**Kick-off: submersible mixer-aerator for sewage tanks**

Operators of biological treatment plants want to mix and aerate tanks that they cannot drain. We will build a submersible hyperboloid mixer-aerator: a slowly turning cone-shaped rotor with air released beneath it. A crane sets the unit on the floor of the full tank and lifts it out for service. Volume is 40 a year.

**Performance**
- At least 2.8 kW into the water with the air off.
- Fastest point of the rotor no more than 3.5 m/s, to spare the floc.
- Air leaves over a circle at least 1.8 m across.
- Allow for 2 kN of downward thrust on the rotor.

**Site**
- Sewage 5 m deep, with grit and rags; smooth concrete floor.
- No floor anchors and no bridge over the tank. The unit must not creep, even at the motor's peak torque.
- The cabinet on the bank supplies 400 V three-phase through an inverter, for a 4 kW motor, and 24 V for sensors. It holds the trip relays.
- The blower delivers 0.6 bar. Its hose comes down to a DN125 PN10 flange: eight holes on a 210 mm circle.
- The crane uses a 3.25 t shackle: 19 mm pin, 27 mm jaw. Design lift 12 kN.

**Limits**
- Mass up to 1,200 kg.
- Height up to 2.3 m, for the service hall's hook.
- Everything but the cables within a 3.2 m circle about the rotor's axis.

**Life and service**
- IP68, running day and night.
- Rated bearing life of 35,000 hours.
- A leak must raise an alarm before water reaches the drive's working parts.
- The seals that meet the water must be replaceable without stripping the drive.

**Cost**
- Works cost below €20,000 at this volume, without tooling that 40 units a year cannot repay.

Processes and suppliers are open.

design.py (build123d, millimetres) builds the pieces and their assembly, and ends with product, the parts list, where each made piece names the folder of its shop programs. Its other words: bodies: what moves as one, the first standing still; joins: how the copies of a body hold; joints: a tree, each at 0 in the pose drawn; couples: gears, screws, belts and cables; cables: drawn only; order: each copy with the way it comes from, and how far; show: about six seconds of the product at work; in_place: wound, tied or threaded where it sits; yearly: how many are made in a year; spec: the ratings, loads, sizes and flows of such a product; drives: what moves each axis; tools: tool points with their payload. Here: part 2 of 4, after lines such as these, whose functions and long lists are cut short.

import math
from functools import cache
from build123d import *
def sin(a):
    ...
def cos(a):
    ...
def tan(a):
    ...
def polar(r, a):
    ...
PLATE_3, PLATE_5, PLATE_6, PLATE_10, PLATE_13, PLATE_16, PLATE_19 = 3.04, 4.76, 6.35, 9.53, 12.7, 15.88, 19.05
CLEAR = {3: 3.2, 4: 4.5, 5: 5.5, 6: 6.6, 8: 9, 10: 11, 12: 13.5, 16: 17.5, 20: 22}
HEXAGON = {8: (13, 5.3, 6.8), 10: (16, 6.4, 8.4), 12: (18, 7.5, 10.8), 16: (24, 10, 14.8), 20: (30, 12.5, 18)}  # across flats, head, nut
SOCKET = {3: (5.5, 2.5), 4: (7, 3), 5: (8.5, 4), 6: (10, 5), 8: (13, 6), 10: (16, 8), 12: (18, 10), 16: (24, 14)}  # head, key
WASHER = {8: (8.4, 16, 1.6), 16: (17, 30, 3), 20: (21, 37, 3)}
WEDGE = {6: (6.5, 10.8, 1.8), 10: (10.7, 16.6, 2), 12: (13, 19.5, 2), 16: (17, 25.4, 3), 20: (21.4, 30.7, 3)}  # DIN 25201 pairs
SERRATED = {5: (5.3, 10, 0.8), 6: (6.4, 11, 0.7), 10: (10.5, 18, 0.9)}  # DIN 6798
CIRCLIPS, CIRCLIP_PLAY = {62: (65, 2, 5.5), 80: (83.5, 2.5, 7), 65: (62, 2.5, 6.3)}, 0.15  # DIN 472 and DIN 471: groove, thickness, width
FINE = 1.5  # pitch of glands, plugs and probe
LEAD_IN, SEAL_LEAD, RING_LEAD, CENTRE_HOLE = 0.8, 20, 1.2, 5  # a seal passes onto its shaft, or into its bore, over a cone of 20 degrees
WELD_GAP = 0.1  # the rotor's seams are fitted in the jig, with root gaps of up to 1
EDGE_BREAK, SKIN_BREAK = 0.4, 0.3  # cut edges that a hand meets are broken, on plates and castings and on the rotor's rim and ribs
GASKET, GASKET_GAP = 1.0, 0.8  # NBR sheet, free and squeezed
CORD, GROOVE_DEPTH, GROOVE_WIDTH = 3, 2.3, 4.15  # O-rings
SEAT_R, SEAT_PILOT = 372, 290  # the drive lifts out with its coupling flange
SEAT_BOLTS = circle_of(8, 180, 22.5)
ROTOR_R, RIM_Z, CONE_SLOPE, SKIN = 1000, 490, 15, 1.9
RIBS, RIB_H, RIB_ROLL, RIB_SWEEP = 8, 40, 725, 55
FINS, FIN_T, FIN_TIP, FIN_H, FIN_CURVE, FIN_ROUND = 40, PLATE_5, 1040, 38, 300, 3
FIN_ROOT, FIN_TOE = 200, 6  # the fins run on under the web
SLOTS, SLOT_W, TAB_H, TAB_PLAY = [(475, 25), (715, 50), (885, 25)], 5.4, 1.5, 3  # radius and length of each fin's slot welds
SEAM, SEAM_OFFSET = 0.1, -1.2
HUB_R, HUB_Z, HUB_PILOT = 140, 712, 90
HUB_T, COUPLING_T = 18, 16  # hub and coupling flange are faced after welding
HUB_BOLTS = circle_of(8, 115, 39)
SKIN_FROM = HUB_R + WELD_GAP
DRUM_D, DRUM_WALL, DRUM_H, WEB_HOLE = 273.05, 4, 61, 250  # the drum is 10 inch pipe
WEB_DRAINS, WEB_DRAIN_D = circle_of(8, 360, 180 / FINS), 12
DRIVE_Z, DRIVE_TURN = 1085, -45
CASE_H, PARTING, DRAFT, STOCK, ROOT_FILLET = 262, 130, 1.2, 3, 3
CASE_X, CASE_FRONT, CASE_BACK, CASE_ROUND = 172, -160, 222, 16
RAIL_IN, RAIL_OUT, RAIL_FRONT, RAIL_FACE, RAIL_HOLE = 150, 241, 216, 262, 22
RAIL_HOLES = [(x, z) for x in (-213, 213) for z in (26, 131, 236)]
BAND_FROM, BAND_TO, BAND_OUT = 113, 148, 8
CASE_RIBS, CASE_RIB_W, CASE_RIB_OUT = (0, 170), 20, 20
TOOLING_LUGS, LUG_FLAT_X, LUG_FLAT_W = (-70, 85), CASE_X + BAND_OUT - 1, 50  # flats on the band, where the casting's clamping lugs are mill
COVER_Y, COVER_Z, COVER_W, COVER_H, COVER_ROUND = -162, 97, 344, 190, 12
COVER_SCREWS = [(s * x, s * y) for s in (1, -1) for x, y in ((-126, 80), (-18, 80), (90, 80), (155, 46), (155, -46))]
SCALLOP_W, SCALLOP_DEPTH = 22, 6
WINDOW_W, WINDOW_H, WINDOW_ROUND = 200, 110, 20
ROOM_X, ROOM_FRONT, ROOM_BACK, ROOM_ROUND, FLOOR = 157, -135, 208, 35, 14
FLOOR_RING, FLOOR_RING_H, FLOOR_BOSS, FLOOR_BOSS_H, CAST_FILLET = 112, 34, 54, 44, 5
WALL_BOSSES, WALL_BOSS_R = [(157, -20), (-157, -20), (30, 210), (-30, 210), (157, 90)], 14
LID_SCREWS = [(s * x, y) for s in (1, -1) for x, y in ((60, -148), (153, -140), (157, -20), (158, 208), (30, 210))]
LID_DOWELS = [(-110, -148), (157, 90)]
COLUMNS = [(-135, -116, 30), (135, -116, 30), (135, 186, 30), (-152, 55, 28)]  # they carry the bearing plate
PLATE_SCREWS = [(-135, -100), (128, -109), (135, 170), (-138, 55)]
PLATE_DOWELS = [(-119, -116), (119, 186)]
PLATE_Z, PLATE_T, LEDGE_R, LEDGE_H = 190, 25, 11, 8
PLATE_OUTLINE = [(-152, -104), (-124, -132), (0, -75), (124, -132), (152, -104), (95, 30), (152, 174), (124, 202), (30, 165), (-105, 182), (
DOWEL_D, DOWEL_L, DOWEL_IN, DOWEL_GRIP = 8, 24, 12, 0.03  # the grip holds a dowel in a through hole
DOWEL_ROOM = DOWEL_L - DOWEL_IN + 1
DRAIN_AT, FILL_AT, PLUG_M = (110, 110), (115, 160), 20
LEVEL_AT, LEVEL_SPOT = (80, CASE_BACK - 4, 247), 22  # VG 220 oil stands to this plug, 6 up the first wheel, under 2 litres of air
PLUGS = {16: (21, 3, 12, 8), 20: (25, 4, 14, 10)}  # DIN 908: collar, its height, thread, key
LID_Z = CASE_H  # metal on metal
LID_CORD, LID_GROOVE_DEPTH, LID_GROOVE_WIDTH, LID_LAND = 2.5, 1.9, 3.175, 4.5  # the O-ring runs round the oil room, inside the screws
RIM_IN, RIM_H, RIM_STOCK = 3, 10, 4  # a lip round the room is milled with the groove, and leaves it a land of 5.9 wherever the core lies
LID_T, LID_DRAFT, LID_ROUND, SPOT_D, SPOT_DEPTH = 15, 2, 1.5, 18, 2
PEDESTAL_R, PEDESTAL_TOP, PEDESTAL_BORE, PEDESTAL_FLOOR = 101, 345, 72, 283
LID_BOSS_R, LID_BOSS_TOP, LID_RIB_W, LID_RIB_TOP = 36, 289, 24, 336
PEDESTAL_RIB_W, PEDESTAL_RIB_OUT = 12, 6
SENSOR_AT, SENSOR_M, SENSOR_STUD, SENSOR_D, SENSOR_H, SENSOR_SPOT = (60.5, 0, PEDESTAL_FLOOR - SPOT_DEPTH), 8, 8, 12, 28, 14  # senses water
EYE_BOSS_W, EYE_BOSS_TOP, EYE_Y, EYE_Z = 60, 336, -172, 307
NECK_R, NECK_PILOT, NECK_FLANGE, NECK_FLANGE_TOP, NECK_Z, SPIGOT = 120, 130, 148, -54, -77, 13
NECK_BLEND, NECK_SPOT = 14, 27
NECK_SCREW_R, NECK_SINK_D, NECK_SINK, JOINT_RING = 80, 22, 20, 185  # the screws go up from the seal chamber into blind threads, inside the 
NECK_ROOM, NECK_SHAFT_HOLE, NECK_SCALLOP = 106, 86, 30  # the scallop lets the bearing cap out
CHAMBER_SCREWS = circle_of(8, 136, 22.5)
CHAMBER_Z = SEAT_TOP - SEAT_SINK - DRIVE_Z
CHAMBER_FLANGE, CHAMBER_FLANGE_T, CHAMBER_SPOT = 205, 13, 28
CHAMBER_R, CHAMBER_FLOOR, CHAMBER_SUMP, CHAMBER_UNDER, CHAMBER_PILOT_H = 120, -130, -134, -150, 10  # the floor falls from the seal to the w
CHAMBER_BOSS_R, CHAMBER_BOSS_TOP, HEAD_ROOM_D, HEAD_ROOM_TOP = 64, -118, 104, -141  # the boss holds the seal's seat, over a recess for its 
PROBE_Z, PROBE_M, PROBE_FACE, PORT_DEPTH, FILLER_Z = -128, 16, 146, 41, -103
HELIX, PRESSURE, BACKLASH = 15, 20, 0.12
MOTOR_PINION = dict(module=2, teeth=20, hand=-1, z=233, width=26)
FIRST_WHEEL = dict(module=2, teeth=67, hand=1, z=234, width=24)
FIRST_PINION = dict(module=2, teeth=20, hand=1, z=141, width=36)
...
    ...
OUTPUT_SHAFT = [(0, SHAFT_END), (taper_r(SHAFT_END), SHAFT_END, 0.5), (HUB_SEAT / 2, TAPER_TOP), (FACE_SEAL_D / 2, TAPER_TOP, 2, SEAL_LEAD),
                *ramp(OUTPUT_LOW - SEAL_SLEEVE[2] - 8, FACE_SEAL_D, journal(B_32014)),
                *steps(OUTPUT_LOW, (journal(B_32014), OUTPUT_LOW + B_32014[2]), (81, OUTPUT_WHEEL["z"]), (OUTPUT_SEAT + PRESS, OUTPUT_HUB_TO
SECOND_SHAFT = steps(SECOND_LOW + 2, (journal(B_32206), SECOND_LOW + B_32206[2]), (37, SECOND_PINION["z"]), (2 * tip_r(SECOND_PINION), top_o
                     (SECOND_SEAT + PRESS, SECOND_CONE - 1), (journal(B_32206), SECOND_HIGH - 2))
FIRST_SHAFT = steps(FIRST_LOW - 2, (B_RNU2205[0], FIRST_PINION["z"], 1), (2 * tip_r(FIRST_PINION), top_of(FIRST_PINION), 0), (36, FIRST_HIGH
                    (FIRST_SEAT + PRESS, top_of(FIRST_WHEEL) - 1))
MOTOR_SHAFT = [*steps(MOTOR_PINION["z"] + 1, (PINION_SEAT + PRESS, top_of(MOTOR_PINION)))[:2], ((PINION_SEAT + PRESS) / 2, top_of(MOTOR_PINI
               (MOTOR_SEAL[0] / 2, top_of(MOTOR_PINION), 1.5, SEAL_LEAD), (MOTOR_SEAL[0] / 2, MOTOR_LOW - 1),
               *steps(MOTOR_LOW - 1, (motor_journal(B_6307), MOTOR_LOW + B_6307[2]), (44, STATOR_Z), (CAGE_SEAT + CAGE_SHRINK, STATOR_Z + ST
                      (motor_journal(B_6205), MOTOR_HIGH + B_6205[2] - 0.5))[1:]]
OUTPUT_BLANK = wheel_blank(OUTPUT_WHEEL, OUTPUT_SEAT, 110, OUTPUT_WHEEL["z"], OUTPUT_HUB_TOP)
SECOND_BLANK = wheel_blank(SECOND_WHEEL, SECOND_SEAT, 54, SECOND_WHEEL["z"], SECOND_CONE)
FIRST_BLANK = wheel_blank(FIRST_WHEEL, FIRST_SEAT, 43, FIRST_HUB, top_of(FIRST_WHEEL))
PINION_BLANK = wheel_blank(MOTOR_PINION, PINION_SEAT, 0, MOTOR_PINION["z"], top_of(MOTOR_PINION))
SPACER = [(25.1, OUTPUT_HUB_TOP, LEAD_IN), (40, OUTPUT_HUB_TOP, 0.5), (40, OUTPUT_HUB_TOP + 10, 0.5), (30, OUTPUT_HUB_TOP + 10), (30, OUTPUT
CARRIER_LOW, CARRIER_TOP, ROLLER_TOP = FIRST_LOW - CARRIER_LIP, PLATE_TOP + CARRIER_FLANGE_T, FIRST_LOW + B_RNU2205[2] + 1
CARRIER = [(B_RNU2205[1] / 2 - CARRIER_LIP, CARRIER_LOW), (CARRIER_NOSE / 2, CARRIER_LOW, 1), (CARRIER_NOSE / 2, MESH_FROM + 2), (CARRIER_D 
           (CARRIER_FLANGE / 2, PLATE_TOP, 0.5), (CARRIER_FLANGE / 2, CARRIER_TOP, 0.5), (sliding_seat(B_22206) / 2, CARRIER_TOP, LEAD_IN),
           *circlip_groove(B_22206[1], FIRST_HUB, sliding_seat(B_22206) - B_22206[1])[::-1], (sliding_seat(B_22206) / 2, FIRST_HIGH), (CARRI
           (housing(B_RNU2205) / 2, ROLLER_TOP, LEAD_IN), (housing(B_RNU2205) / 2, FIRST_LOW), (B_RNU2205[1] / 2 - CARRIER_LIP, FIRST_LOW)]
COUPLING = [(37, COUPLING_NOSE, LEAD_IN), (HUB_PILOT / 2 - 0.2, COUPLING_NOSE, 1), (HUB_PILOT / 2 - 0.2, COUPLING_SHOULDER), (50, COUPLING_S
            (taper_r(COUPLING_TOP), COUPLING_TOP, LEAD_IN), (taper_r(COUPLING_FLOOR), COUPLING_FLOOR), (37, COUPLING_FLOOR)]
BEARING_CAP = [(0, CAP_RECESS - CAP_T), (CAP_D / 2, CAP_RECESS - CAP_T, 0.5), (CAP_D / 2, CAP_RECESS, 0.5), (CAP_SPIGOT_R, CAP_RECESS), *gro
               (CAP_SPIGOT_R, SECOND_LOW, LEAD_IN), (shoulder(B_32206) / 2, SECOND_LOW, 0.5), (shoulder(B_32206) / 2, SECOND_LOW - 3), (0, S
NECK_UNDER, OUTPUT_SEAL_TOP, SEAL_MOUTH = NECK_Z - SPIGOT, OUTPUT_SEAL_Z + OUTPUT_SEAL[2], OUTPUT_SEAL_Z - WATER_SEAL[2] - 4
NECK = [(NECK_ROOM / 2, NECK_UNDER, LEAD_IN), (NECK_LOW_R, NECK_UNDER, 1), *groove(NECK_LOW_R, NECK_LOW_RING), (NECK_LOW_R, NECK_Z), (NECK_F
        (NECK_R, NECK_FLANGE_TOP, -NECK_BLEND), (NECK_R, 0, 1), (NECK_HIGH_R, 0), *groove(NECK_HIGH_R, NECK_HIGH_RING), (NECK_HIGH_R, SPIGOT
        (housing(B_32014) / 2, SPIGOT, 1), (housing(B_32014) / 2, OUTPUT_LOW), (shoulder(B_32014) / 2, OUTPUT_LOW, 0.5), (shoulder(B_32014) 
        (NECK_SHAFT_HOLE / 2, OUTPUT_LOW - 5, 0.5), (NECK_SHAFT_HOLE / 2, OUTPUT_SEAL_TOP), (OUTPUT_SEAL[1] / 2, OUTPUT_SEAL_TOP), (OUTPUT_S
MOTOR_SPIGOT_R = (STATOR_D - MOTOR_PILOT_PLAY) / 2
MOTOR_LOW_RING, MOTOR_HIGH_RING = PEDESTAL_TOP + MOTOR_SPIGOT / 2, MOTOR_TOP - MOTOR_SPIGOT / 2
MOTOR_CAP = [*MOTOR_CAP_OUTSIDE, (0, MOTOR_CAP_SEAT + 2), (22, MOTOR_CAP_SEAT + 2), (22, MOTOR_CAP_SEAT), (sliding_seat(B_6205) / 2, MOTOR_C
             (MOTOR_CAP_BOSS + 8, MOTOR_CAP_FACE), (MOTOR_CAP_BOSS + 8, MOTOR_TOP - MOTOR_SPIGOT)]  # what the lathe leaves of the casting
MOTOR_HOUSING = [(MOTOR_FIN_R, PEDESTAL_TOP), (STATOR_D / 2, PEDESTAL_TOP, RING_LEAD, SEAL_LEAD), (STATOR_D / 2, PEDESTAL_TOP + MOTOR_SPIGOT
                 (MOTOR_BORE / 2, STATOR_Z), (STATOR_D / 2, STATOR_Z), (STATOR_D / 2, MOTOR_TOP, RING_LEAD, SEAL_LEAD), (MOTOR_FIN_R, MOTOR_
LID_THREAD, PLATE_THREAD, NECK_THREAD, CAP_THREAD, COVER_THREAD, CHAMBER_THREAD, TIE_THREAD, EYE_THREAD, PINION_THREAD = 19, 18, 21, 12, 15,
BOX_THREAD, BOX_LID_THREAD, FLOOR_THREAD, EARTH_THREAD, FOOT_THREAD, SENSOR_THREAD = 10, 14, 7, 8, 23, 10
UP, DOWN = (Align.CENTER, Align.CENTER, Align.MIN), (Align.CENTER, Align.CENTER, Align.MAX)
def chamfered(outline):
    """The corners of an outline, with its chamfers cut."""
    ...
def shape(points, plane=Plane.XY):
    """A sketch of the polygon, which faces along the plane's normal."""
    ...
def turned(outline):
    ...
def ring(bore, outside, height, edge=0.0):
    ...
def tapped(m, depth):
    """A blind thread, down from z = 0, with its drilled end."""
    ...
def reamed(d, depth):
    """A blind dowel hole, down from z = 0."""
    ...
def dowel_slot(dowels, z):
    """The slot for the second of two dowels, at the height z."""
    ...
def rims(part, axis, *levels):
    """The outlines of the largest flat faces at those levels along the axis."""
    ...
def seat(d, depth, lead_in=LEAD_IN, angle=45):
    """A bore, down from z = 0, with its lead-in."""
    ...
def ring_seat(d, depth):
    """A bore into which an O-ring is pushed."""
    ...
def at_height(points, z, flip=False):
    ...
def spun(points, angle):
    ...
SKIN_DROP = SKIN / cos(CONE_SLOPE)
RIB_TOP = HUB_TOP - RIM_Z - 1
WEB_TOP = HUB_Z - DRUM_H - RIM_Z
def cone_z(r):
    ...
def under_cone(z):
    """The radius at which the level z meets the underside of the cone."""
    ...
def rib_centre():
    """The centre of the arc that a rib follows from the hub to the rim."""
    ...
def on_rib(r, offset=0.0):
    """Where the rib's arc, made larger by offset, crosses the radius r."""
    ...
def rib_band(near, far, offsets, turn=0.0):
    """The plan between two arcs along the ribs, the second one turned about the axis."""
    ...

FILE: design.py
def make_cone_segment():
    # The seams lie under the ribs
    under = (-SKIN * sin(CONE_SLOPE), -SKIN * cos(CONE_SLOPE))
    inner, outer = (SKIN_FROM - under[0], cone_z(SKIN_FROM - under[0])), (ROTOR_R, 0)
    outer_under, inner_under = ((r + under[0], z + under[1]) for r, z in (outer, inner))
    with BuildPart() as part:
        revolve(shape(chamfered([inner, (*outer, SKIN_BREAK), (*outer_under, SKIN_BREAK), inner_under]), Plane.XZ.rotated((0, 0, 180))), Axis.Z)
        extrude(rib_band(HUB_R - 10, ROTOR_R + 100, (SEAM_OFFSET - SEAM / 2, SEAM_OFFSET + SEAM / 2), 360 / RIBS), ROTOR_R, both=True, mode=Mode.INTERSECT)
        with PolarLocations(0, FINS):
            for r, length in SLOTS:
                with Locations(Location((r, 0, cone_z(r)), (0, CONE_SLOPE, 0))):
                    Box(length, SLOT_W, 4 * SKIN, mode=Mode.SUBTRACT)
    return part.part


RIB_FROM, RIB_TO = HUB_R + 0.57, ROTOR_R - 2  # a rib's square end touches the hub, and is welded to it


def rib_rows(count=24):
    """Angle about the rib's own centre, foot and top, from the hub to the rim; the foot stands on its uphill edge."""
    c = rib_centre()
    first, last = (math.degrees(math.atan2(y - c[1], x - c[0])) for x, y in (on_rib(RIB_FROM), on_rib(RIB_TO)))
    angles = [first + (last - first) * k / count for k in range(count + 1)]
    feet = [cone_z(math.hypot(c[0] + x, c[1] + y)) for x, y in (polar(RIB_ROLL - PLATE_3 / 2, a) for a in angles)]
    return [(a, z + WELD_GAP, z + RIB_H) for a, z in zip(angles, feet)]


def make_rib():
    inner, outer = RIB_ROLL - PLATE_3 / 2, RIB_ROLL + PLATE_3 / 2
    with BuildPart() as part:
        loft([shape(chamfered([(inner, foot), (outer, foot), (outer, top, SKIN_BREAK), (inner, top, SKIN_BREAK)]), Plane(rib_centre(), (*polar(1, a), 0), (*polar(1, a - 90), 0)))
              for a, foot, top in rib_rows()])
        split(bisect_by=Plane.XY.offset(RIB_TOP), keep=Keep.BOTTOM)
    return part.part


def make_fin():
    def top(r):
        return cone_z(r) - SKIN_DROP - WELD_GAP

    low = top(ROTOR_R) - FIN_H
    knee = (FIN_TIP - FIN_CURVE * sin(CONE_SLOPE), low + FIN_CURVE * (1 - cos(CONE_SLOPE)))
    flat = WEB_TOP - PLATE_3
    heel = under_cone(flat)
    with BuildPart() as part:
        with BuildSketch() as blade:
            with BuildLine():
                RadiusArc((FIN_TIP, low), knee, FIN_CURVE)
                Polyline(knee, (heel, knee[1] + cone_z(heel) - cone_z(knee[0])), (FIN_ROOT, flat - FIN_TOE), (FIN_ROOT, flat), (heel, flat),
                         (ROTOR_R, top(ROTOR_R)), (FIN_TIP, top(ROTOR_R)), (FIN_TIP, low))
            make_face()
            fillet(blade.vertices().group_by(Axis.X)[-1], FIN_ROUND)
            for r, length in SLOTS:
                with Locations(Location((r - SKIN * sin(CONE_SLOPE), top(r - SKIN * sin(CONE_SLOPE))), -CONE_SLOPE)):
                    Rectangle(length - TAB_PLAY, 2 * TAB_H)
        extrude(amount=FIN_T)
    return part.part


def hub_disc(thickness, hole):
    with BuildPart() as part:
        with BuildSketch():
            Circle(HUB_R)
            Circle(HUB_PILOT / 2, mode=Mode.SUBTRACT)
            with Locations(*HUB_BOLTS):
                Circle(hole / 2, mode=Mode.SUBTRACT)
        extrude(amount=thickness)
    return part.part


def make_rotor_hub():
    return hub_disc(HUB_T, 16)


def make_hub_drum():
    return ring(DRUM_D - 2 * DRUM_WALL, DRUM_D, DRUM_H)


def make_hub_web():
    with BuildPart() as part:
        with BuildSketch():
            Circle(under_cone(WEB_TOP))
            Circle(WEB_HOLE / 2, mode=Mode.SUBTRACT)
            with Locations(*WEB_DRAINS):
                Circle(WEB_DRAIN_D / 2, mode=Mode.SUBTRACT)
        extrude(amount=PLATE_3)
    return part.part


def make_coupling_flange():
    return hub_disc(COUPLING_T, CLEAR[16])


def keyway_top(bore, key):
    return bore / 2 + key[1] - key[3] + 0.3


def hub_keyway(bore, key):
    with BuildPart() as part:
        Box(keyway_top(bore, key), key[0], 2 * DRIVE_Z, align=(Align.MIN, Align.CENTER, Align.CENTER))
    return part.part


def shaft_keyway(d, key, z):
    with BuildPart() as part:
        with BuildSketch(Plane.YZ.offset(d / 2 - key[3])):
            with Locations((0, z)):
                SlotOverall(key[2], key[0], rotation=90)
        extrude(amount=key[3] + 0.5)
    return part.part


def make_coupling_boss():
    with BuildPart() as part:
        add(turned(COUPLING))
        for turn in KEY_PAIR:
            add(hub_keyway(HUB_SEAT, HUB_KEY), rotation=(0, 0, turn), mode=Mode.SUBTRACT)
    return part.part


def make_end_washer():
    return ring(CLEAR[20], END_WASHER_D, END_WASHER_T)


# ---- Shafts and gears
def gear_section(gear):
    """A gear's lower face, with its involute teeth; one is centred on +x."""
    r, count = pitch_r(gear), gear["teeth"]
    angle = math.atan(tan(PRESSURE) / cos(HELIX))
    base, root, tip = r * math.cos(angle), r - 1.25 * gear["module"], tip_r(gear)

    def half(radius):
        roll = math.acos(min(base / radius, 1))
        return math.degrees(math.pi / 2 / count - BACKLASH / 2 / r + math.tan(angle) - angle - math.tan(roll) + roll)

    start = max(base, root)
    radii = [start + (tip - start) * f for f in (0, 0.1, 0.3, 0.6, 1)]
    edges = []
    for k in range(count):
        middle, following = 360 * k / count, 360 * (k + 1) / count
        for side in (-1, 1):
            edges.append(Edge.make_spline([Vector(polar(q, middle + side * half(q))) for q in radii]))
            if root < base:
                edges.append(Edge.make_line(polar(root, middle + side * half(base)), polar(base, middle + side * half(base))))
        edges.append(Edge.make_three_point_arc(polar(tip, middle - half(tip)), polar(tip, middle), polar(tip, middle + half(tip))))
        edges.append(Edge.make_three_point_arc(polar(root, middle + half(start)), polar(root, (middle + following) / 2), polar(root, following - half(start))))
    return Face(Wire(edges))


def toothed(gear):
    """The gear's rim with its teeth, solid to the axis."""
    section = gear_section(gear).moved(Pos(0, 0, gear["z"]))
    return Solid.extrude_linear_with_rotation(section, (0, 0, gear["z"]), (0, 0, gear["width"]), 360 * gear["width"] / lead_of(gear))


def geared(outline, gear):
    """A turned blank with the gear's teeth in place of its rim."""
    inside = pitch_r(gear) - 1.25 * gear["module"] - 0.3
    core = [(inside, p[1]) if p[0] > inside and gear["z"] <= p[1] <= top_of(gear) else p for p in outline]
    with BuildPart() as part:
        add(toothed(gear))
        Cylinder(inside - 0.1, 2 * DRIVE_Z, mode=Mode.SUBTRACT)
        add(turned(core))
    return part.part


def wheel(blank, gear, bore, key, turns=(0,)):
    with BuildPart() as part:
        add(geared(blank, gear))
        for turn in turns:
            add(hub_keyway(bore, key), rotation=(0, 0, turn), mode=Mode.SUBTRACT)
    return part.part


def make_output_wheel():
    return wheel(OUTPUT_BLANK, OUTPUT_WHEEL, OUTPUT_SEAT, OUTPUT_KEY, KEY_PAIR)


def make_second_wheel():
    return wheel(SECOND_BLANK, SECOND_WHEEL, SECOND_SEAT, SECOND_KEY, KEY_PAIR)


def make_first_wheel():
    return wheel(FIRST_BLANK, FIRST_WHEEL, FIRST_SEAT, FIRST_KEY)


def make_motor_pinion():
    return wheel(PINION_BLANK, MOTOR_PINION, PINION_SEAT, MOTOR_KEY)


def centre_holes(shaft):
    """60 degrees, in both ends of a shaft that is ground between centres."""
    with BuildPart() as part:
        with Locations(*at_height([(0, 0)], shaft[0][1]), *at_height([(0, 0)], shaft[-1][1], flip=True)):
            Cone(CENTRE_HOLE * tan(30), 0, CENTRE_HOLE, align=UP)
    return part.part


def make_output_shaft():
    with BuildPart() as part:
        add(turned(OUTPUT_SHAFT))
        add(centre_holes(OUTPUT_SHAFT), mode=Mode.SUBTRACT)
        for turn in KEY_PAIR:
            add(shaft_keyway(HUB_SEAT, HUB_KEY, HUB_KEY_Z), rotation=(0, 0, turn), mode=Mode.SUBTRACT)
            add(shaft_keyway(OUTPUT_SEAT, OUTPUT_KEY, OUTPUT_KEY_Z), rotation=(0, 0, turn), mode=Mode.SUBTRACT)
        with Locations(*at_height([(0, 0)], SHAFT_END, flip=True)):
            add(tapped(20, END_THREAD), mode=Mode.SUBTRACT)
    return part.part


def make_second_shaft():
    with BuildPart() as part:
        add(geared(SECOND_SHAFT, SECOND_PINION))
        add(centre_holes(SECOND_SHAFT), mode=Mode.SUBTRACT)
        for turn in KEY_PAIR:
            add(shaft_keyway(SECOND_SEAT, SECOND_KEY, SECOND_KEY_Z), rotation=(0, 0, turn), mode=Mode.SUBTRACT)
    return part.part


def make_first_shaft():
    with BuildPart() as part:
        add(geared(FIRST_SHAFT, FIRST_PINION))
        add(centre_holes(FIRST_SHAFT), mode=Mode.SUBTRACT)
        add(shaft_keyway(FIRST_SEAT, FIRST_KEY, FIRST_KEY_Z), mode=Mode.SUBTRACT)
        with Locations((0, 0, FIRST_SHAFT[-1][1])):
            add(tapped(PINION_M, PINION_THREAD), mode=Mode.SUBTRACT)
    return part.part


def make_motor_shaft():
    with BuildPart() as part:
        add(turned(MOTOR_SHAFT))
        add(centre_holes(MOTOR_SHAFT), mode=Mode.SUBTRACT)
        add(shaft_keyway(PINION_SEAT, MOTOR_KEY, MOTOR_KEY_Z), mode=Mode.SUBTRACT)
        with Locations(*at_height([(0, 0)], MOTOR_SHAFT[0][1], flip=True)):
            add(tapped(PINION_M, PINION_THREAD), mode=Mode.SUBTRACT)
    return part.part


def make_pinion_washer():
    return ring(CLEAR[PINION_M], PINION_WASHER_D, PINION_WASHER_T)


def make_wheel_spacer():
    return turned(SPACER)


MESH_TURN = math.degrees(math.atan2(SECOND_AT[1] - FIRST_AT[1], SECOND_AT[0] - FIRST_AT[0]))


def make_pinion_carrier():
    """Its window looks along +x."""
    with BuildPart() as part:
        add(turned(CARRIER))
        with Locations((CARRIER_FLAT, 0, MESH_FROM)):
            Box(CARRIER_D, CARRIER_D, MESH_TO - MESH_FROM, align=(Align.MIN, Align.CENTER, Align.MIN), mode=Mode.SUBTRACT)
        for points, d in ((CARRIER_SCREWS, CLEAR[8]), (CARRIER_DOWELS[:1], DOWEL_D)):
            with Locations(*at_height(spun(points, -MESH_TURN), CARRIER_TOP)):
                Hole(d / 2, CARRIER_FLANGE_T)
        extrude(dowel_slot(spun(CARRIER_DOWELS, -MESH_TURN), CARRIER_TOP), -CARRIER_FLANGE_T, mode=Mode.SUBTRACT)
    return part.part


# ---- Gear case
def drafted(sketch, z, up, down=0.0, draft=DRAFT):
    """A body that tapers away from a parting at z."""
    face = sketch.face().moved(Pos(0, 0, z))
    with BuildPart() as part:
        for way, height in ((1, up), (-1, down)):
            if height:
                add(Solid.extrude_taper(face if way * face.normal_at().Z > 0 else -face, (0, 0, way * height), draft))
    return part.part


def oblong(x0, x1, y0, y1, radius):
    with BuildSketch() as sketch:
        with Locations(((x0 + x1) / 2, (y0 + y1) / 2)):
            RectangleRounded(x1 - x0, y1 - y0, radius)
    return sketch.sketch


def hollow_edges(part):
    """The sharp inside corners of a body."""
    sides = {}
    for face in part.faces():
        for edge in face.edges():
            sides.setdefault(edge, []).append(face.normal_at(edge @ 0.5))
    return [edge for edge, (a, *b) in sides.items() if b and a.dot(b[0]) < 0.9 and all(part.is_inside(edge @ 0.5 + s * (a - b[0]).normalized()) for s in (0.2, -0.2))]


def case_band():
    """The band that runs along both sides at the parting."""
    wall, out = CASE_X - 0.7, CASE_X + BAND_OUT
    side = [(wall, BAND_FROM - 8), (wall, BAND_FROM), (out, BAND_FROM + 2), (out, BAND_TO - 2), (wall, BAND_TO), (wall, BAND_TO + 8)]
    with BuildPart() as part:
        with BuildSketch(Plane.XZ) as section:
            Polygon(*side, *[(-x, z) for x, z in side[::-1]], align=None)
            fillet(section.vertices().filter_by_position(Axis.Y, BAND_FROM - 1, BAND_TO + 1), ROOT_FILLET + 1)
        extrude(amount=RAIL_FACE, both=True)
        add(drafted(oblong(-out, out, CASE_FRONT + 45, CASE_BACK - 2, 12), PARTING, 30, 30, 3), mode=Mode.INTERSECT)
    return part.part


def case_outside():
    """The case as its pattern forms it, with stock on the faces that are machined."""
    up, down = CASE_H + STOCK - PARTING, PARTING + STOCK
    spare = STOCK + down * tan(DRAFT)
    side = [(CASE_X, CASE_FRONT), (CASE_X, RAIL_FRONT), (RAIL_OUT, RAIL_FRONT), (RAIL_OUT, RAIL_FACE + spare), (RAIL_IN, RAIL_FACE + spare), (RAIL_IN - 20, CASE_BACK)]
    with BuildSketch() as plan:
        Polygon(*side, *[(-x, y) for x, y in side[::-1]], align=None)
        fillet(plan.vertices().group_by(Axis.Y)[0], CASE_ROUND)
        fillet(plan.vertices().filter_by_position(Axis.Y, RAIL_FRONT, 2 * RAIL_FACE), CAST_FILLET)
    rib = [(CASE_X - 10, -STOCK), (CASE_X + CASE_RIB_OUT / 2, -STOCK), (CASE_X + CASE_RIB_OUT, PARTING), (CASE_X + CASE_RIB_OUT - 1, BAND_TO), (CASE_X - 5, CASE_H - 4), (CASE_X - 10, CASE_H - 4)]
    with BuildPart() as ribs:
        for s in (1, -1):
            extrude(shape([(s * x, z) for x, z in rib], Plane.XZ), RAIL_FACE, both=True)
    with BuildPart() as part:
        add(drafted(plan.sketch, PARTING, up, down))
        for y in CASE_RIBS:
            add(ribs.part & drafted(oblong(-RAIL_OUT, RAIL_OUT, y - CASE_RIB_W / 2, y + CASE_RIB_W / 2, 4), PARTING, up, down))
        fillet(hollow_edges(part.part), ROOT_FILLET)
        add(case_band())
        add(drafted(oblong(-CASE_X + 0.5, CASE_X - 0.5, COVER_Y - spare, CASE_FRONT + 40, CAST_FILLET), PARTING, COVER_Z + COVER_H / 2 + 2 - PARTING, down))
    return part.part


def room_plan():
    with BuildSketch() as plan:
        add(oblong(-ROOM_X, ROOM_X, ROOM_FRONT, ROOM_BACK, ROOM_ROUND))
        with Locations(*WALL_BOSSES):
            Circle(WALL_BOSS_R, mode=Mode.SUBTRACT)
        fillet([v for v in plan.vertices() if any(abs(math.dist((v.X, v.Y), (x, y)) - WALL_BOSS_R) < 0.01 and abs(v.Y - y) > 0.01 for x, y in WALL_BOSSES)], 2 * CAST_FILLET)
    return plan.sketch


def round_the_room(land):
    """The line that runs so far outside the oil room, on the joint face."""
    return room_plan().face().outer_wire().offset_2d(land).moved(Pos(0, 0, CASE_H))


def cord_groove(path):
    """The groove for a cord along a closed line, down from the face in which that lies."""
    with BuildPart() as part:
        extrude(Face(path.offset_2d(LID_GROOVE_WIDTH / 2), [path.offset_2d(-LID_GROOVE_WIDTH / 2)]), LID_GROOVE_DEPTH, dir=(0, 0, -1))
    return part.part


def case_room(ledge_stock=0.0, rim_stock=0.0):
    """What the core forms: the oil room, the window and the hole for the neck."""
    top, column_top = CASE_H + STOCK, PLATE_Z - LEDGE_H
    with BuildPart() as part:
        add(drafted(room_plan(), top, 0, top - FLOOR, 1))
        for x, y, r in COLUMNS:
            with Locations((x, y, FLOOR)):
                Cone(r + (column_top - FLOOR) * tan(1), r, column_top - FLOOR, align=UP, mode=Mode.SUBTRACT)
        with Locations(*at_height(PLATE_SCREWS + PLATE_DOWELS, column_top)):
            Cone(LEDGE_R, LEDGE_R - (LEDGE_H + ledge_stock) * tan(3), LEDGE_H + ledge_stock, align=UP, mode=Mode.SUBTRACT)
        for at, r, h in (((0, 0), FLOOR_RING, FLOOR_RING_H), (SECOND_AT, FLOOR_BOSS, FLOOR_BOSS_H)):
            with Locations(at):
                add(turned([(0, FLOOR), (r + 6, FLOOR), (r, h, 3), (0, h)]), mode=Mode.SUBTRACT)
        fillet(part.edges().filter_by_position(Axis.Z, FLOOR - 0.01, FLOOR + 0.01), ROOT_FILLET + 1)
        extrude(Face(round_the_room(LID_LAND), [round_the_room(-RIM_IN - rim_stock)]), RIM_H, both=True, mode=Mode.SUBTRACT)
        fillet(part.faces().filter_by(Plane.XY).sort_by(Axis.Z)[-2].outer_wire().edges(), RIM_IN - 0.5)
        with BuildSketch(Plane.XZ.offset(-ROOM_FRONT - 10)):
            with Locations((0, COVER_Z)):
                RectangleRounded(WINDOW_W, WINDOW_H, WINDOW_ROUND)
        extrude(amount=ROOM_FRONT - COVER_Y + 20)
        with Locations((0, 0, -STOCK)):
            Cone(NECK_PILOT / 2 - STOCK - 1, NECK_PILOT / 2 - STOCK, FLOOR_RING_H + STOCK, align=UP)
    return part.part


COVER_FACE = Plane.XZ.offset(-COVER_Y).location * Pos(0, COVER_Z)
LEVEL_PORT = Location(LEVEL_AT, (-90, 0, 0))
CAP_HOLES = [(SECOND_AT[0] + x, SECOND_AT[1] + y) for x, y in CAP_SCREWS]


def faced_case():
    """The casting with its underside, joint face, pad and rails milled."""
    with BuildPart() as part:
        add(case_outside())
        split(bisect_by=Plane.YZ, keep=Keep.BOTTOM)
        mirror(about=Plane.YZ)  # both sides are alike
        add(case_room(), mode=Mode.SUBTRACT)
        with Locations((0, COVER_Y, 0)):
            Box(3 * RAIL_OUT, RAIL_FACE - COVER_Y, CASE_H, align=(Align.CENTER, Align.MIN, Align.MIN), mode=Mode.INTERSECT)
    return part.part


def make_gear_case():
    with BuildPart() as part:
        add(faced_case())
        chamfer(rims(part.part, Axis.Z, 0, CASE_H).edges() + rims(part.part, Axis.Y, COVER_Y, RAIL_FACE).edges(), EDGE_BREAK)
        with Locations(*[(s * (LUG_FLAT_X + BAND_OUT), y, PARTING) for s in (1, -1) for y in TOOLING_LUGS]):
            Box(2 * BAND_OUT, LUG_FLAT_W, CASE_H, mode=Mode.SUBTRACT)
        with Locations(*at_height([(0, 0)], 0, flip=True)):
            add(ring_seat(NECK_PILOT, FLOOR_RING_H + 1), mode=Mode.SUBTRACT)
        with Locations(*at_height([SECOND_AT], CAP_RECESS, flip=True)):
            Cylinder(CAP_D / 2 + 0.5, CAP_RECESS, align=UP, mode=Mode.SUBTRACT)
            add(ring_seat(housing(B_32206), FLOOR_BOSS_H), mode=Mode.SUBTRACT)
        with Locations(DRAIN_AT):
            Cylinder(PLUG_M / 2, FLOOR + 1, align=UP, mode=Mode.SUBTRACT)
        with Locations(LEVEL_PORT):
            Cylinder(LEVEL_SPOT / 2, 2 * STOCK, align=UP, mode=Mode.SUBTRACT)
            Cylinder(PROBE_M / 2, CASE_BACK - ROOM_BACK, align=DOWN, mode=Mode.SUBTRACT)
        add(cord_groove(round_the_room(LID_LAND)), mode=Mode.SUBTRACT)
        for places, hole in ((at_height(CAP_HOLES, CAP_RECESS, flip=True), tapped(6, CAP_THREAD)),
                             (at_height(NECK_SCREWS, 0, flip=True), tapped(12, NECK_THREAD)), (at_height(NECK_DOWELS, 0, flip=True), reamed(DOWEL_D, DOWEL_IN)),
                             (at_height(LID_SCREWS, CASE_H), tapped(8, LID_THREAD)), (at_height(LID_DOWELS, CASE_H), reamed(DOWEL_D, DOWEL_IN)),
                             (at_height(PLATE_SCREWS, PLATE_Z), tapped(10, PLATE_THREAD)), (at_height(PLATE_DOWELS, PLATE_Z), reamed(DOWEL_D, DOWEL_IN)),
                             ([COVER_FACE * Pos(p) for p in COVER_SCREWS], tapped(8, COVER_THREAD))):
            with Locations(*places):
                add(hole, mode=Mode.SUBTRACT)
        with Locations(*[Plane.XZ.offset(-RAIL_FACE).location * Pos(p) for p in RAIL_HOLES]):
            add(seat(RAIL_HOLE, RAIL_FACE - RAIL_FRONT + 2, EDGE_BREAK), rotation=(180, 0, 0), mode=Mode.SUBTRACT)
    return part.part


def scalloped_cover():
    with BuildPart() as part:
        with BuildSketch():
            RectangleRounded(COVER_W, COVER_H, COVER_ROUND)
        extrude(amount=PLATE_13)
        with BuildSketch(Plane.XY.offset(PLATE_13)):
            for p in COVER_SCREWS:
                add(SlotCenterPoint(scallop_mouth(p), p, SCALLOP_W, mode=Mode.PRIVATE))
        extrude(amount=-SCALLOP_DEPTH, mode=Mode.SUBTRACT)
    return part.part


def make_side_cover():
    with BuildPart() as part:
        add(scalloped_cover())
        chamfer(rims(part.part, Axis.Z, 0, PLATE_13).edges(), EDGE_BREAK)
        with Locations(*COVER_SCREWS):
            Hole(CLEAR[8] / 2)
    return part.part


def scallop_mouth(screw):
    """Where a screw's recess opens to the nearest edge of the cover."""
    x, y = screw
    return (math.copysign(COVER_W / 2, x), y) if COVER_W / 2 - abs(x) < COVER_H / 2 - abs(y) else (x, math.copysign(COVER_H / 2, y))


def gasket(outside, inside, holes):
    with BuildPart() as part:
        with BuildSketch():
            add(outside)
            add(inside, mode=Mode.SUBTRACT)
            for points, d in holes:
                with Locations(*points):
                    Circle(d / 2, mode=Mode.SUBTRACT)
        extrude(amount=GASKET)
    return part.part


def centred(width, height, radius):
    return oblong(-width / 2, width / 2, -height / 2, height / 2, radius)


def make_cover_gasket():
    return gasket(centred(COVER_W - 6, COVER_H - 2, COVER_ROUND), centred(WINDOW_W + 60, WINDOW_H + 24, WINDOW_ROUND), [(COVER_SCREWS, CLEAR[8])])

CARRIER_THREADS, CARRIER_PINS = ([(FIRST_AT[0] + x, FIRST_AT[1] + y) for x, y in points] for points in (CARRIER_SCREWS, CARRIER_DOWELS))


def plate_plan():
    with BuildSketch() as plan:
        Polygon(*PLATE_OUTLINE, align=None)
        fillet(plan.vertices(), 20)
        with Locations(FIRST_AT):
            SlotCenterPoint([v / 2 for v in CARRIER_SLIDE], CARRIER_SLIDE, CARRIER_D + CARRIER_PLAY, mode=Mode.SUBTRACT)
    return plan.sketch


def make_bearing_plate():
    with BuildPart() as part:
        extrude(plate_plan().moved(Pos(0, 0, PLATE_Z)), PLATE_T)
        for at, bearing, back in PLATE_SEATS:
            with Locations(*at_height([at], PLATE_Z, flip=True)):
                add(seat(housing(bearing), back - PLATE_Z), mode=Mode.SUBTRACT)
                Hole(shoulder(bearing) / 2)
        for points, d in ((PLATE_SCREWS, CLEAR[10]), (PLATE_DOWELS[:1], DOWEL_D), (CARRIER_PINS, DOWEL_D - DOWEL_GRIP), (CARRIER_THREADS, 8)):
            with Locations(*points):
                Hole(d / 2)
        extrude(dowel_slot(PLATE_DOWELS, PLATE_Z), DOWEL_ROOM, mode=Mode.SUBTRACT)
    return part.part


LID_TOP = LID_Z + LID_T
MOTOR_CIRCLIP_Z = MOTOR_LOW + B_6307[2]
MOTOR_BOSS_H, MOTOR_SEAL_TOP = MOTOR_CIRCLIP_Z + 8, MOTOR_SEAL_Z + MOTOR_SEAL[2]
SHAFT_HOLE, BEARING_RELIEF, RELIEF_DEPTH = 46, 69, 2  # a sleeve backs the inner ring through this hole while the shaft is pressed in
SCREW_ROOM, SCREW_ROOM_DEPTH = 46, 14  # over the end of the first shaft


def lid_casting():
    """The lid as it is cast, flat-backed, with stock on the faces that are machined."""
    low, high = LID_Z - STOCK, PEDESTAL_TOP + MOTOR_SPIGOT + STOCK
    lean = (high - LID_TOP) * tan(1.5)
    with BuildPart() as rib:
        extrude(shape([(PEDESTAL_R - 12, low), (CASE_BACK - 14, low), (CASE_BACK - 16, LID_BOSS_TOP - 1), (PEDESTAL_R - 12, LID_RIB_TOP + 4)], Plane.YZ), LID_RIB_W, both=True)
        add(drafted(oblong(-LID_RIB_W / 2, LID_RIB_W / 2, 0, CASE_BACK - 18, 5), low, high - low, 0, LID_DRAFT), mode=Mode.INTERSECT)
    with BuildPart() as part:
        add(drafted(oblong(-CASE_X, CASE_X, CASE_FRONT, CASE_BACK, CASE_ROUND + 4), low, LID_TOP - low, 0, LID_DRAFT))
        fillet(rims(part.part, Axis.Z, LID_TOP).edges(), LID_ROUND)
        add(turned([(0, LID_TOP), (PEDESTAL_R, LID_TOP), (PEDESTAL_R - lean, PEDESTAL_TOP + STOCK),
                    (MOTOR_SPIGOT_R + STOCK + 1, PEDESTAL_TOP + STOCK), (MOTOR_SPIGOT_R + STOCK, high), (0, high)]))
        with Locations(*at_height(TIES, LID_TOP)):
            Cone(TIE_BOSS_R + 3, TIE_BOSS_R + 1, PEDESTAL_TOP + STOCK - LID_TOP, align=UP)
        with Locations((*FIRST_AT, LID_TOP)):
            Cone(LID_BOSS_R + 3, LID_BOSS_R, LID_BOSS_TOP - LID_TOP, align=UP)
        add(rib.part)
        add(drafted(centred(2 * (PEDESTAL_R + PEDESTAL_RIB_OUT), PEDESTAL_RIB_W, 2.5), LID_TOP, PEDESTAL_TOP + STOCK - LID_TOP, 0, DRAFT))
        add(drafted(oblong(-EYE_BOSS_W / 2, EYE_BOSS_W / 2, EYE_Y - STOCK - 2, -PEDESTAL_BORE, 5), low, EYE_BOSS_TOP - low, 0, LID_DRAFT))
        fillet(hollow_edges(part.part), ROOT_FILLET)
        hole, bore = SHAFT_HOLE / 2 - STOCK, B_6307[1] / 2 - STOCK
        add(turned([(0, low), (hole - 1, low), (hole, MOTOR_LOW + STOCK), (bore - 1, MOTOR_LOW + STOCK, -ROOT_FILLET), (bore, MOTOR_BOSS_H + STOCK),
                    (B_6307[1] / 2 + 11, MOTOR_BOSS_H + STOCK), (B_6307[1] / 2 + 12, PEDESTAL_FLOOR, -CAST_FILLET),
                    (PEDESTAL_BORE - 3, PEDESTAL_FLOOR, -CAST_FILLET), (PEDESTAL_BORE, high), (0, high)]), mode=Mode.SUBTRACT)
    return part.part


EYE_FACE = Plane.XZ.offset(-EYE_Y).location * Pos(0, EYE_Z)


def faced_lid():
    """The casting with its joint face, eye boss and spigot milled."""
    top = PEDESTAL_TOP + MOTOR_SPIGOT
    with BuildPart() as part:
        add(lid_casting())
        with Locations((0, EYE_Y, LID_Z)):
            Box(3 * CASE_X, 3 * CASE_BACK, top - LID_Z, align=(Align.CENTER, Align.MIN, Align.MIN), mode=Mode.INTERSECT)
        add(turned([(MOTOR_SPIGOT_R, PEDESTAL_TOP), *groove(MOTOR_SPIGOT_R, MOTOR_LOW_RING), (MOTOR_SPIGOT_R, top - LEAD_IN), (MOTOR_SPIGOT_R - LEAD_IN, top), (CASE_X, top), (CASE_X, PEDESTAL_TOP)]), mode=Mode.SUBTRACT)
    return part.part


def make_gear_lid():
    with BuildPart() as part:
        add(faced_lid())
        chamfer(rims(part.part, Axis.Z, LID_Z, PEDESTAL_TOP).edges() + rims(part.part, Axis.Y, EYE_Y).edges(), EDGE_BREAK)
        with Locations((0, 0, MOTOR_BOSS_H)):
            Cylinder(B_6307[1] / 2 + 14, STOCK + 1, align=UP, mode=Mode.SUBTRACT)
            add(seat(sliding_seat(B_6307), MOTOR_BOSS_H - MOTOR_LOW), mode=Mode.SUBTRACT)
            CounterBoreHole(SHAFT_HOLE / 2, BEARING_RELIEF / 2, MOTOR_BOSS_H - MOTOR_LOW + RELIEF_DEPTH)
        add(turned(circlip_groove(B_6307[1], MOTOR_CIRCLIP_Z)), mode=Mode.SUBTRACT)
        with Locations(*at_height([(0, 0)], LID_Z, flip=True)):
            add(seat(MOTOR_SEAL[1], MOTOR_SEAL_TOP - LID_Z), mode=Mode.SUBTRACT)
        with Locations((*FIRST_AT, LID_Z)):
            Cylinder(SCREW_ROOM / 2, SCREW_ROOM_DEPTH, align=UP, mode=Mode.SUBTRACT)
        with Locations(*at_height(LID_SCREWS, LID_TOP)):
            CounterBoreHole(CLEAR[8] / 2, SPOT_D / 2, SPOT_DEPTH, LID_T)
        with Locations((*FILL_AT, LID_TOP)):
            CounterBoreHole(PLUG_M / 2, CHAMBER_SPOT / 2, SPOT_DEPTH, LID_T)
        with Locations((*LID_DOWELS[0], LID_TOP)):
            Hole(DOWEL_D / 2, LID_T)
        extrude(dowel_slot(LID_DOWELS, LID_Z), LID_T, mode=Mode.SUBTRACT)
        with Locations(*at_height(TIES, PEDESTAL_TOP)):
            add(tapped(8, TIE_THREAD), mode=Mode.SUBTRACT)
        with Locations(SENSOR_AT):
            Cylinder(SENSOR_SPOT / 2, SENSOR_H, align=UP, mode=Mode.SUBTRACT)
            add(tapped(SENSOR_M, SENSOR_THREAD), mode=Mode.SUBTRACT)
        with Locations(EYE_FACE):
            add(tapped(24, EYE_THREAD), mode=Mode.SUBTRACT)
    return part.part


def make_bearing_cap():
    with BuildPart() as part:
        add(turned(BEARING_CAP))
        with Locations(*CAP_SCREWS):
            Hole(CLEAR[6] / 2, 2 * CAP_RECESS)
    return part.part


def make_bearing_neck():
    with BuildPart() as part:
        add(turned(NECK))
        with Locations((0, 0, -GROOVE_DEPTH)):
            add(ring(JOINT_RING, JOINT_RING + 2 * GROOVE_WIDTH, GROOVE_DEPTH), mode=Mode.SUBTRACT)
        with Locations(*at_height(NECK_SCREWS, NECK_UNDER, flip=True)):
            CounterBoreHole(CLEAR[12] / 2, NECK_SINK_D / 2, NECK_SINK)
        with Locations(NECK_DOWELS[0]):
            add(reamed(DOWEL_D, DOWEL_ROOM), mode=Mode.SUBTRACT)
        extrude(dowel_slot(NECK_DOWELS, 0), -DOWEL_ROOM, mode=Mode.SUBTRACT)
        with Locations(SECOND_AT):
            Cylinder(CAP_D / 2 + 1, NECK_SCALLOP, align=DOWN, mode=Mode.SUBTRACT)
        with Locations(*at_height(CHAMBER_SCREWS, NECK_FLANGE_TOP)):
            Cylinder(NECK_SPOT / 2, NECK_BLEND, align=UP, mode=Mode.SUBTRACT)
            Hole(CLEAR[10] / 2)
    return part.part


CHAMBER_SPIGOT_R, CHAMBER_LOW, CHAMBER_FLANGE_TOP = SEAT_PILOT / 2 - 0.25, CHAMBER_Z - CHAMBER_PILOT_H, CHAMBER_Z + CHAMBER_FLANGE_T
CHAMBER_SHAFT_HOLE, CHAMBER_SEAT_DEPTH = FACE_SEAL_D + 4, SPIGOT + 2
CHAMBER_PORTS = [Location(polar(PROBE_FACE, a) + (z,)) * Rot(0, 0, a) * Rot(0, 90, 0) for a, z in ((0, PROBE_Z), (180, PROBE_Z), (90, FILLER_Z))]  # probe, drain, filler


def chamber_casting():
    """The seal chamber as it is cast, parted under its flange."""
    low, high = CHAMBER_LOW - STOCK, NECK_Z + STOCK
    return turned([(0, CHAMBER_UNDER), (CHAMBER_R, CHAMBER_UNDER, -2 * CAST_FILLET), (CHAMBER_R + 2, low), (CHAMBER_SPIGOT_R + STOCK, low), (CHAMBER_SPIGOT_R + STOCK + 1, CHAMBER_Z - STOCK, -ROOT_FILLET),
                   (CHAMBER_FLANGE, CHAMBER_Z - STOCK), (CHAMBER_FLANGE - 0.6, CHAMBER_FLANGE_TOP, -ROOT_FILLET), (NECK_FLANGE + 2, CHAMBER_FLANGE_TOP, -CAST_FILLET), (NECK_FLANGE, high),
                   (CHAMBER_R - STOCK, high), (CHAMBER_R - STOCK - 2, CHAMBER_SUMP, -CAST_FILLET), (CHAMBER_BOSS_R + 1, CHAMBER_FLOOR, -ROOT_FILLET), (CHAMBER_BOSS_R, CHAMBER_BOSS_TOP, -CAST_FILLET),
                   (0, CHAMBER_BOSS_TOP)])


def make_seal_chamber():
    with BuildPart() as part:
        add(chamber_casting())
        add(turned([(0, CHAMBER_LOW), (CHAMBER_SPIGOT_R, CHAMBER_LOW, 1), (CHAMBER_SPIGOT_R, CHAMBER_Z), (2 * CHAMBER_FLANGE, CHAMBER_Z), (2 * CHAMBER_FLANGE, NECK_Z), (0, NECK_Z)]), mode=Mode.INTERSECT)
        with Locations((0, 0, NECK_Z)):
            add(ring_seat(2 * CHAMBER_R, CHAMBER_SEAT_DEPTH), mode=Mode.SUBTRACT)
        with Locations(*at_height([(0, 0)], HEAD_ROOM_TOP, flip=True)):
            Cylinder(HEAD_ROOM_D / 2, HEAD_ROOM_TOP - CHAMBER_UNDER, align=UP, mode=Mode.SUBTRACT)
            add(ring_seat(FACE_SEAT_D, FACE_SEAT_Z - HEAD_ROOM_TOP), mode=Mode.SUBTRACT)
            Hole(CHAMBER_SHAFT_HOLE / 2)
        with Locations(*at_height([(FACE_PIN_R, 0)], FACE_SEAT_Z, flip=True)):
            Hole(FACE_PIN_D / 2, FACE_PIN_L / 2)
        with Locations(*at_height(SEAT_BOLTS, CHAMBER_FLANGE_TOP)):
            CounterBoreHole(CLEAR[12] / 2, CHAMBER_SPOT / 2, SPOT_DEPTH, CHAMBER_FLANGE_T)
        with Locations(*at_height(CHAMBER_SCREWS, NECK_Z)):
            add(tapped(10, CHAMBER_THREAD), mode=Mode.SUBTRACT)
        with Locations(*CHAMBER_PORTS):
            Cylinder(CHAMBER_SPOT / 2, 10, align=UP, mode=Mode.SUBTRACT)
            Cylinder(PROBE_M / 2, 16, align=DOWN, mode=Mode.SUBTRACT)
            Cylinder((PROBE_M - FINE) / 2, PORT_DEPTH, align=DOWN, mode=Mode.SUBTRACT)
    return part.part


# ---- Motor
BOX_FACE = Plane.YZ.offset(BOX_X).location * Pos(0, BOX_Z)
BOX_PAD_TOP, PAD_STOCK, CAST_FIN_R = BOX_Z + BOX_H / 2 + 2, 5, MOTOR_FIN_R + MOTOR_FIN_STOCK
PAD_CUT_TOP = BOX_PAD_TOP + 1  # the cutter runs past the parting, and leaves no feather edge


def motor_section(pad):
    """The ribbed outline of the motor housing at its parting: under it with the pad of the terminal box, over it without."""
    angles = [360 * k / MOTOR_FINS for k in range(-MOTOR_FINS // 2, MOTOR_FINS // 2)]
    with BuildSketch() as section:
        Circle(BARREL_R)
        for a in angles:
            if a % 90 != 45 and not (pad and abs(a) < 30):
                with Locations(Location(polar(BARREL_R, a), a)):
                    SlotOverall(2 * (CAST_FIN_R - BARREL_R), MOTOR_FIN_T)
        if pad:
            add(oblong(0, BOX_X + PAD_STOCK, -BOX_PAD_W / 2, BOX_PAD_W / 2, 4))
        fillet([v for v in section.vertices() if abs(math.hypot(v.X, v.Y) - BARREL_R) < 0.01], 2.5)
    return section.sketch


def housing_casting():
    """The motor housing as its pattern forms it, parted at the top of the pad; the fins are rounded off at their upper ends."""
    low, high = PEDESTAL_TOP - STOCK, MOTOR_TOP + STOCK
    with BuildPart() as part:
        add(drafted(motor_section(False), BOX_PAD_TOP, high - BOX_PAD_TOP, 0, MOTOR_DRAFT))
        add(drafted(motor_section(True), BOX_PAD_TOP, 0, BOX_PAD_TOP - low, MOTOR_DRAFT))
        add(turned([(BARREL_R + 1, high), (CAST_FIN_R + 2, MOTOR_TOP - MOTOR_FIN_END, -MOTOR_FIN_END), (CAST_FIN_R + 2, MOTOR_TOP - 3 * MOTOR_FIN_END), (CASE_X, MOTOR_TOP - 3 * MOTOR_FIN_END), (CASE_X, high)]), mode=Mode.SUBTRACT)
    return part.part


def make_motor_housing():
    with BuildPart() as part:
        add(housing_casting())
        add(turned(MOTOR_HOUSING), mode=Mode.INTERSECT)
        with Locations((BOX_X, 0, PAD_CUT_TOP)):
            Box(MOTOR_FIN_R, 2 * MOTOR_FIN_R, MOTOR_L, align=(Align.MIN, Align.CENTER, Align.MAX), mode=Mode.SUBTRACT)
        with Locations(*[BOX_FACE * Pos(p) for p in BOX_SCREWS]):
            add(tapped(6, BOX_THREAD), mode=Mode.SUBTRACT)
        with Locations(BOX_FACE * Pos(EARTH_AT)):
            add(tapped(5, EARTH_THREAD), mode=Mode.SUBTRACT)
        with Locations(BOX_FACE * Pos(0, LEAD_HOLE_Y)):
            Cylinder(BUSHING_M / 2, BOX_X / 2, align=DOWN, mode=Mode.SUBTRACT)
        with Locations(BOX_FACE * Pos(0, SET_SCREW_Y)):
            Cylinder(6 / 2, BOX_X / 2, align=DOWN, mode=Mode.SUBTRACT)
    return part.part


MOTOR_LUG_TOP = MOTOR_TOP + MOTOR_CAP_LUG


def cap_casting():
    """The motor cap as it is cast, parted at its ceiling."""
    parting, joint, low = MOTOR_CAP_CEILING, MOTOR_TOP - STOCK, MOTOR_TOP - MOTOR_SPIGOT - STOCK
    with BuildPart() as part:
        add(turned([(0, parting - STOCK - 1), (MOTOR_CAP_BOSS - 2, parting - STOCK - 1), (MOTOR_CAP_BOSS + 2, parting), (MOTOR_CAP_ROOM, parting, -CAST_FILLET), (MOTOR_CAP_ROOM + 1, low),
                    (MOTOR_SPIGOT_R + STOCK, low), (MOTOR_SPIGOT_R + STOCK + 0.5, joint), (MOTOR_CAP_R - 0.6, joint), (MOTOR_CAP_R, parting), (MOTOR_CAP_R - 0.3, MOTOR_TOP + MOTOR_CAP_SIDE, -MOTOR_CAP_ROUND),
                    (MOTOR_BOSS_R, MOTOR_TOP + MOTOR_CAP_H, -ROOT_FILLET), (MOTOR_BOSS_R - 1, MOTOR_BOSS_TOP, -4), (0, MOTOR_BOSS_TOP)]))
        with PolarLocations(0, len(TIES), 45):
            add(drafted(oblong(MOTOR_CAP_ROOM + 2, TIE_R + TIE_BOSS_R, -TIE_BOSS_R, TIE_BOSS_R, CAST_FILLET), parting, MOTOR_LUG_TOP + SPOT_DEPTH - parting, parting - joint, LID_DRAFT))
    return part.part


def make_motor_cap():
    with BuildPart() as part:
        add(cap_casting())
        add(turned(MOTOR_CAP), mode=Mode.INTERSECT)
        with Locations(*at_height(TIES, MOTOR_LUG_TOP)):
            Cylinder(SPOT_D / 2, 2 * SPOT_DEPTH, align=UP, mode=Mode.SUBTRACT)
            Hole(CLEAR[8] / 2)
    return part.part


# ---- Terminal box: x across, y up, z out from the motor
GLAND_PORTS = [Location((s * GLAND_X, BOX_H / 2 - PORT_SINK, GLAND_Z), (-90, 0, 0)) for s in (-1, 1)]
SIDE_PORTS = [Location((s * (BOX_W / 2 - PORT_SINK), SIDE_PORT_Y, SIDE_PORT_Z), (0, s * 90, 0)) for s in (1, -1)]
BLOCK_SCREWS = [(s * BLOCK_SCREW_X, BLOCK_SCREW_Y) for s in (-1, 1)]
SPACERS = [(x, y + BOARD_Y) for x, y in BOARD_HOLES]
BOX_STOCK = 2


def box_pocket(inset=0.0):
    return centred(BOX_W - 2 * (BOX_WALL + inset), BOX_H - 2 * (BOX_WALL + inset), BOX_POCKET_ROUND - inset)


def box_back_line():
    return centred(*BOX_RING).face().outer_wire()


def box_lid_line():
    return box_pocket(-BOX_LID_LAND).face().outer_wire()


def floor_openings():
    with BuildSketch() as openings:
        with Locations((0, LEAD_HOLE_Y)):
            Circle(LEAD_HOLE_D / 2)
        with Locations((0, EARTH_AT[1])):
            SlotOverall(*EARTH_WINDOW)
    return openings.sketch


def box_casting():
    """The terminal box as it is cast, parted at its back."""
    high = BOX_D + BOX_STOCK
    with BuildPart() as pocket:
        add(drafted(box_pocket(), high, 0, BOX_D - BOX_FLOOR, LID_DRAFT))
        fillet(pocket.edges().group_by(Axis.Z)[0], ROOT_FILLET)
    with BuildPart() as part:
        add(drafted(centred(BOX_W, BOX_H, BOX_ROUND), -BOX_STOCK, high + BOX_STOCK, 0, MOTOR_DRAFT))
        add(pocket.part, mode=Mode.SUBTRACT)
    return part.part


def make_terminal_box():
    with BuildPart() as part:
        add(box_casting())
        Box(2 * BOX_W, 2 * BOX_H, BOX_D, align=UP, mode=Mode.INTERSECT)
        extrude(box_pocket(BOX_FLOOR_LAND).moved(Pos(0, 0, BOX_FLOOR)), 2 * BOX_STOCK, mode=Mode.SUBTRACT)
        extrude(floor_openings(), BOX_FLOOR + BOX_STOCK, mode=Mode.SUBTRACT)
        add(cord_groove(box_back_line()), rotation=(180, 0, 0), mode=Mode.SUBTRACT)
        with Locations(*BOX_SCREWS):
            Hole(CLEAR[6] / 2, BOX_FLOOR)
        for places, hole in ((at_height(BOX_LID_SCREWS, BOX_D), tapped(5, BOX_LID_THREAD)), (at_height(BLOCK_SCREWS, BOX_FLOOR), tapped(4, FLOOR_THREAD)), (at_height(SPACERS, BOX_FLOOR), tapped(3, FLOOR_THREAD))):
            with Locations(*places):
                add(hole, mode=Mode.SUBTRACT)
        for ports, m in ((GLAND_PORTS, GLAND_M), (SIDE_PORTS, SIDE_PORT_M)):
            with Locations(*ports):
                Cylinder((m + PORT_SPOT) / 2, PORT_SINK, align=UP, mode=Mode.SUBTRACT)
                Cylinder(m / 2, BOX_WALL + 5, align=DOWN, mode=Mode.SUBTRACT)
    return part.part


def make_box_lid():
    with BuildPart() as part:
        extrude(centred(BOX_W, BOX_H, BOX_ROUND), BOX_LID_T)
        chamfer(part.edges().group_by(Axis.Z)[-1], 2)
        add(cord_groove(box_lid_line()), rotation=(180, 0, 0), mode=Mode.SUBTRACT)
        with Locations(*at_height(BOX_LID_SCREWS, BOX_LID_T)):
            CounterBoreHole(CLEAR[5] / 2, LID_RECESS_D / 2, LID_RECESS_DEPTH)
    return part.part


def make_name_plate():
    with BuildPart() as part:
        extrude(centred(*NAME_PLATE[:2], 2), NAME_PLATE[2])
    return part.part


def make_signal_board():
    with BuildPart() as part:
        extrude(centred(BOARD_W, BOARD_H, BOARD_ROUND), BOARD_T)
        with Locations(*BOARD_HOLES):
            Hole(CLEAR[3] / 2)
    return part.part


# ---- Bought parts
def hexagon(across, z, height):
    """A hexagon with chamfered corners."""
    corner, edge = across / 2 / cos(30), across * 0.062
    with BuildPart() as part:
        with BuildSketch(Plane.XY.offset(z)):
            RegularPolygon(across / 2, 6, major_radius=False)
        extrude(amount=height)
        add(turned([(0, z), (across / 2 - 0.05, z), (corner + 0.05, z + edge), (corner + 0.05, z + height - edge), (across / 2 - 0.05, z + height), (0, z + height)]), mode=Mode.INTERSECT)
    return part.part


def shank(m, length):
    return turned([(0, -length), (m / 2, -length, min(0.6, m * 0.12)), (m / 2, 0), (0, 0)])


def make_hex_bolt(m, length):
    with BuildPart() as part:
        add(hexagon(HEXAGON[m][0], 0, HEXAGON[m][1]))
        add(shank(m, length))
    return part.part


def socket_head(m, length, head, height, key):
    with BuildPart() as part:
        add(turned([(0, 0), (head / 2, 0), (head / 2, height, height / 10), (0, height)]))
        add(shank(m, length))
        with BuildSketch(Plane.XY.offset(height)):
            RegularPolygon(key / 2, 6, major_radius=False)
        extrude(amount=-0.55 * m, mode=Mode.SUBTRACT)
    return part.part


def make_cap_screw(m, length):
    return socket_head(m, length, SOCKET[m][0], m, SOCKET[m][1])


def make_plug(m):
    collar, height, length, key = PLUGS[m]
    return socket_head(m, length, collar, height, key)


def make_set_screw(m, length):
    with BuildPart() as part:
        add(shank(m, length))
        with BuildSketch():
            RegularPolygon(m / 4, 6, major_radius=False)
        extrude(amount=-0.65 * m, mode=Mode.SUBTRACT)
    return part.part


def make_nut(m):
    with BuildPart() as part:
        add(hexagon(HEXAGON[m][0], 0, HEXAGON[m][2]))
        Hole(m / 2)
    return part.part


def make_lock_nut(m):
    across, _, height = HEXAGON[m]
    with BuildPart() as part:
        add(make_nut(m))
        add(turned([(m / 2, height), (0.47 * across, height), (0.47 * across, height + 0.2 * m), (0.4 * across, height + 0.3 * m), (m / 2, height + 0.3 * m)]))
    return part.part


def make_washer(m):
    return ring(*WASHER[m])


def make_wedge_washer(m):
    return ring(*WEDGE[m])


def make_serrated_washer(m):
    return ring(*SERRATED[m])


def make_shim(sizes):
    return ring(sizes[0] + SHIM_PLAY, sizes[1] - SHIM_PLAY, SHIM_T)


def make_circlip(d):
    """As it sits in its groove."""
    seat, thick, wide = CIRCLIPS[d]
    middle = (seat + math.copysign(wide, d - seat)) / 2
    with BuildPart() as part:
        with BuildSketch():
            Circle(middle + wide / 2)
            Circle(middle - wide / 2, mode=Mode.SUBTRACT)
            Rectangle(seat, 1.5 * wide, align=(Align.MIN, Align.CENTER), mode=Mode.SUBTRACT)
            with Locations(*[polar(middle + math.copysign(0.8, d - seat), a) for a in (-14, 14)]):
                Circle(1.1, mode=Mode.SUBTRACT)
        extrude(amount=thick)
    return part.part
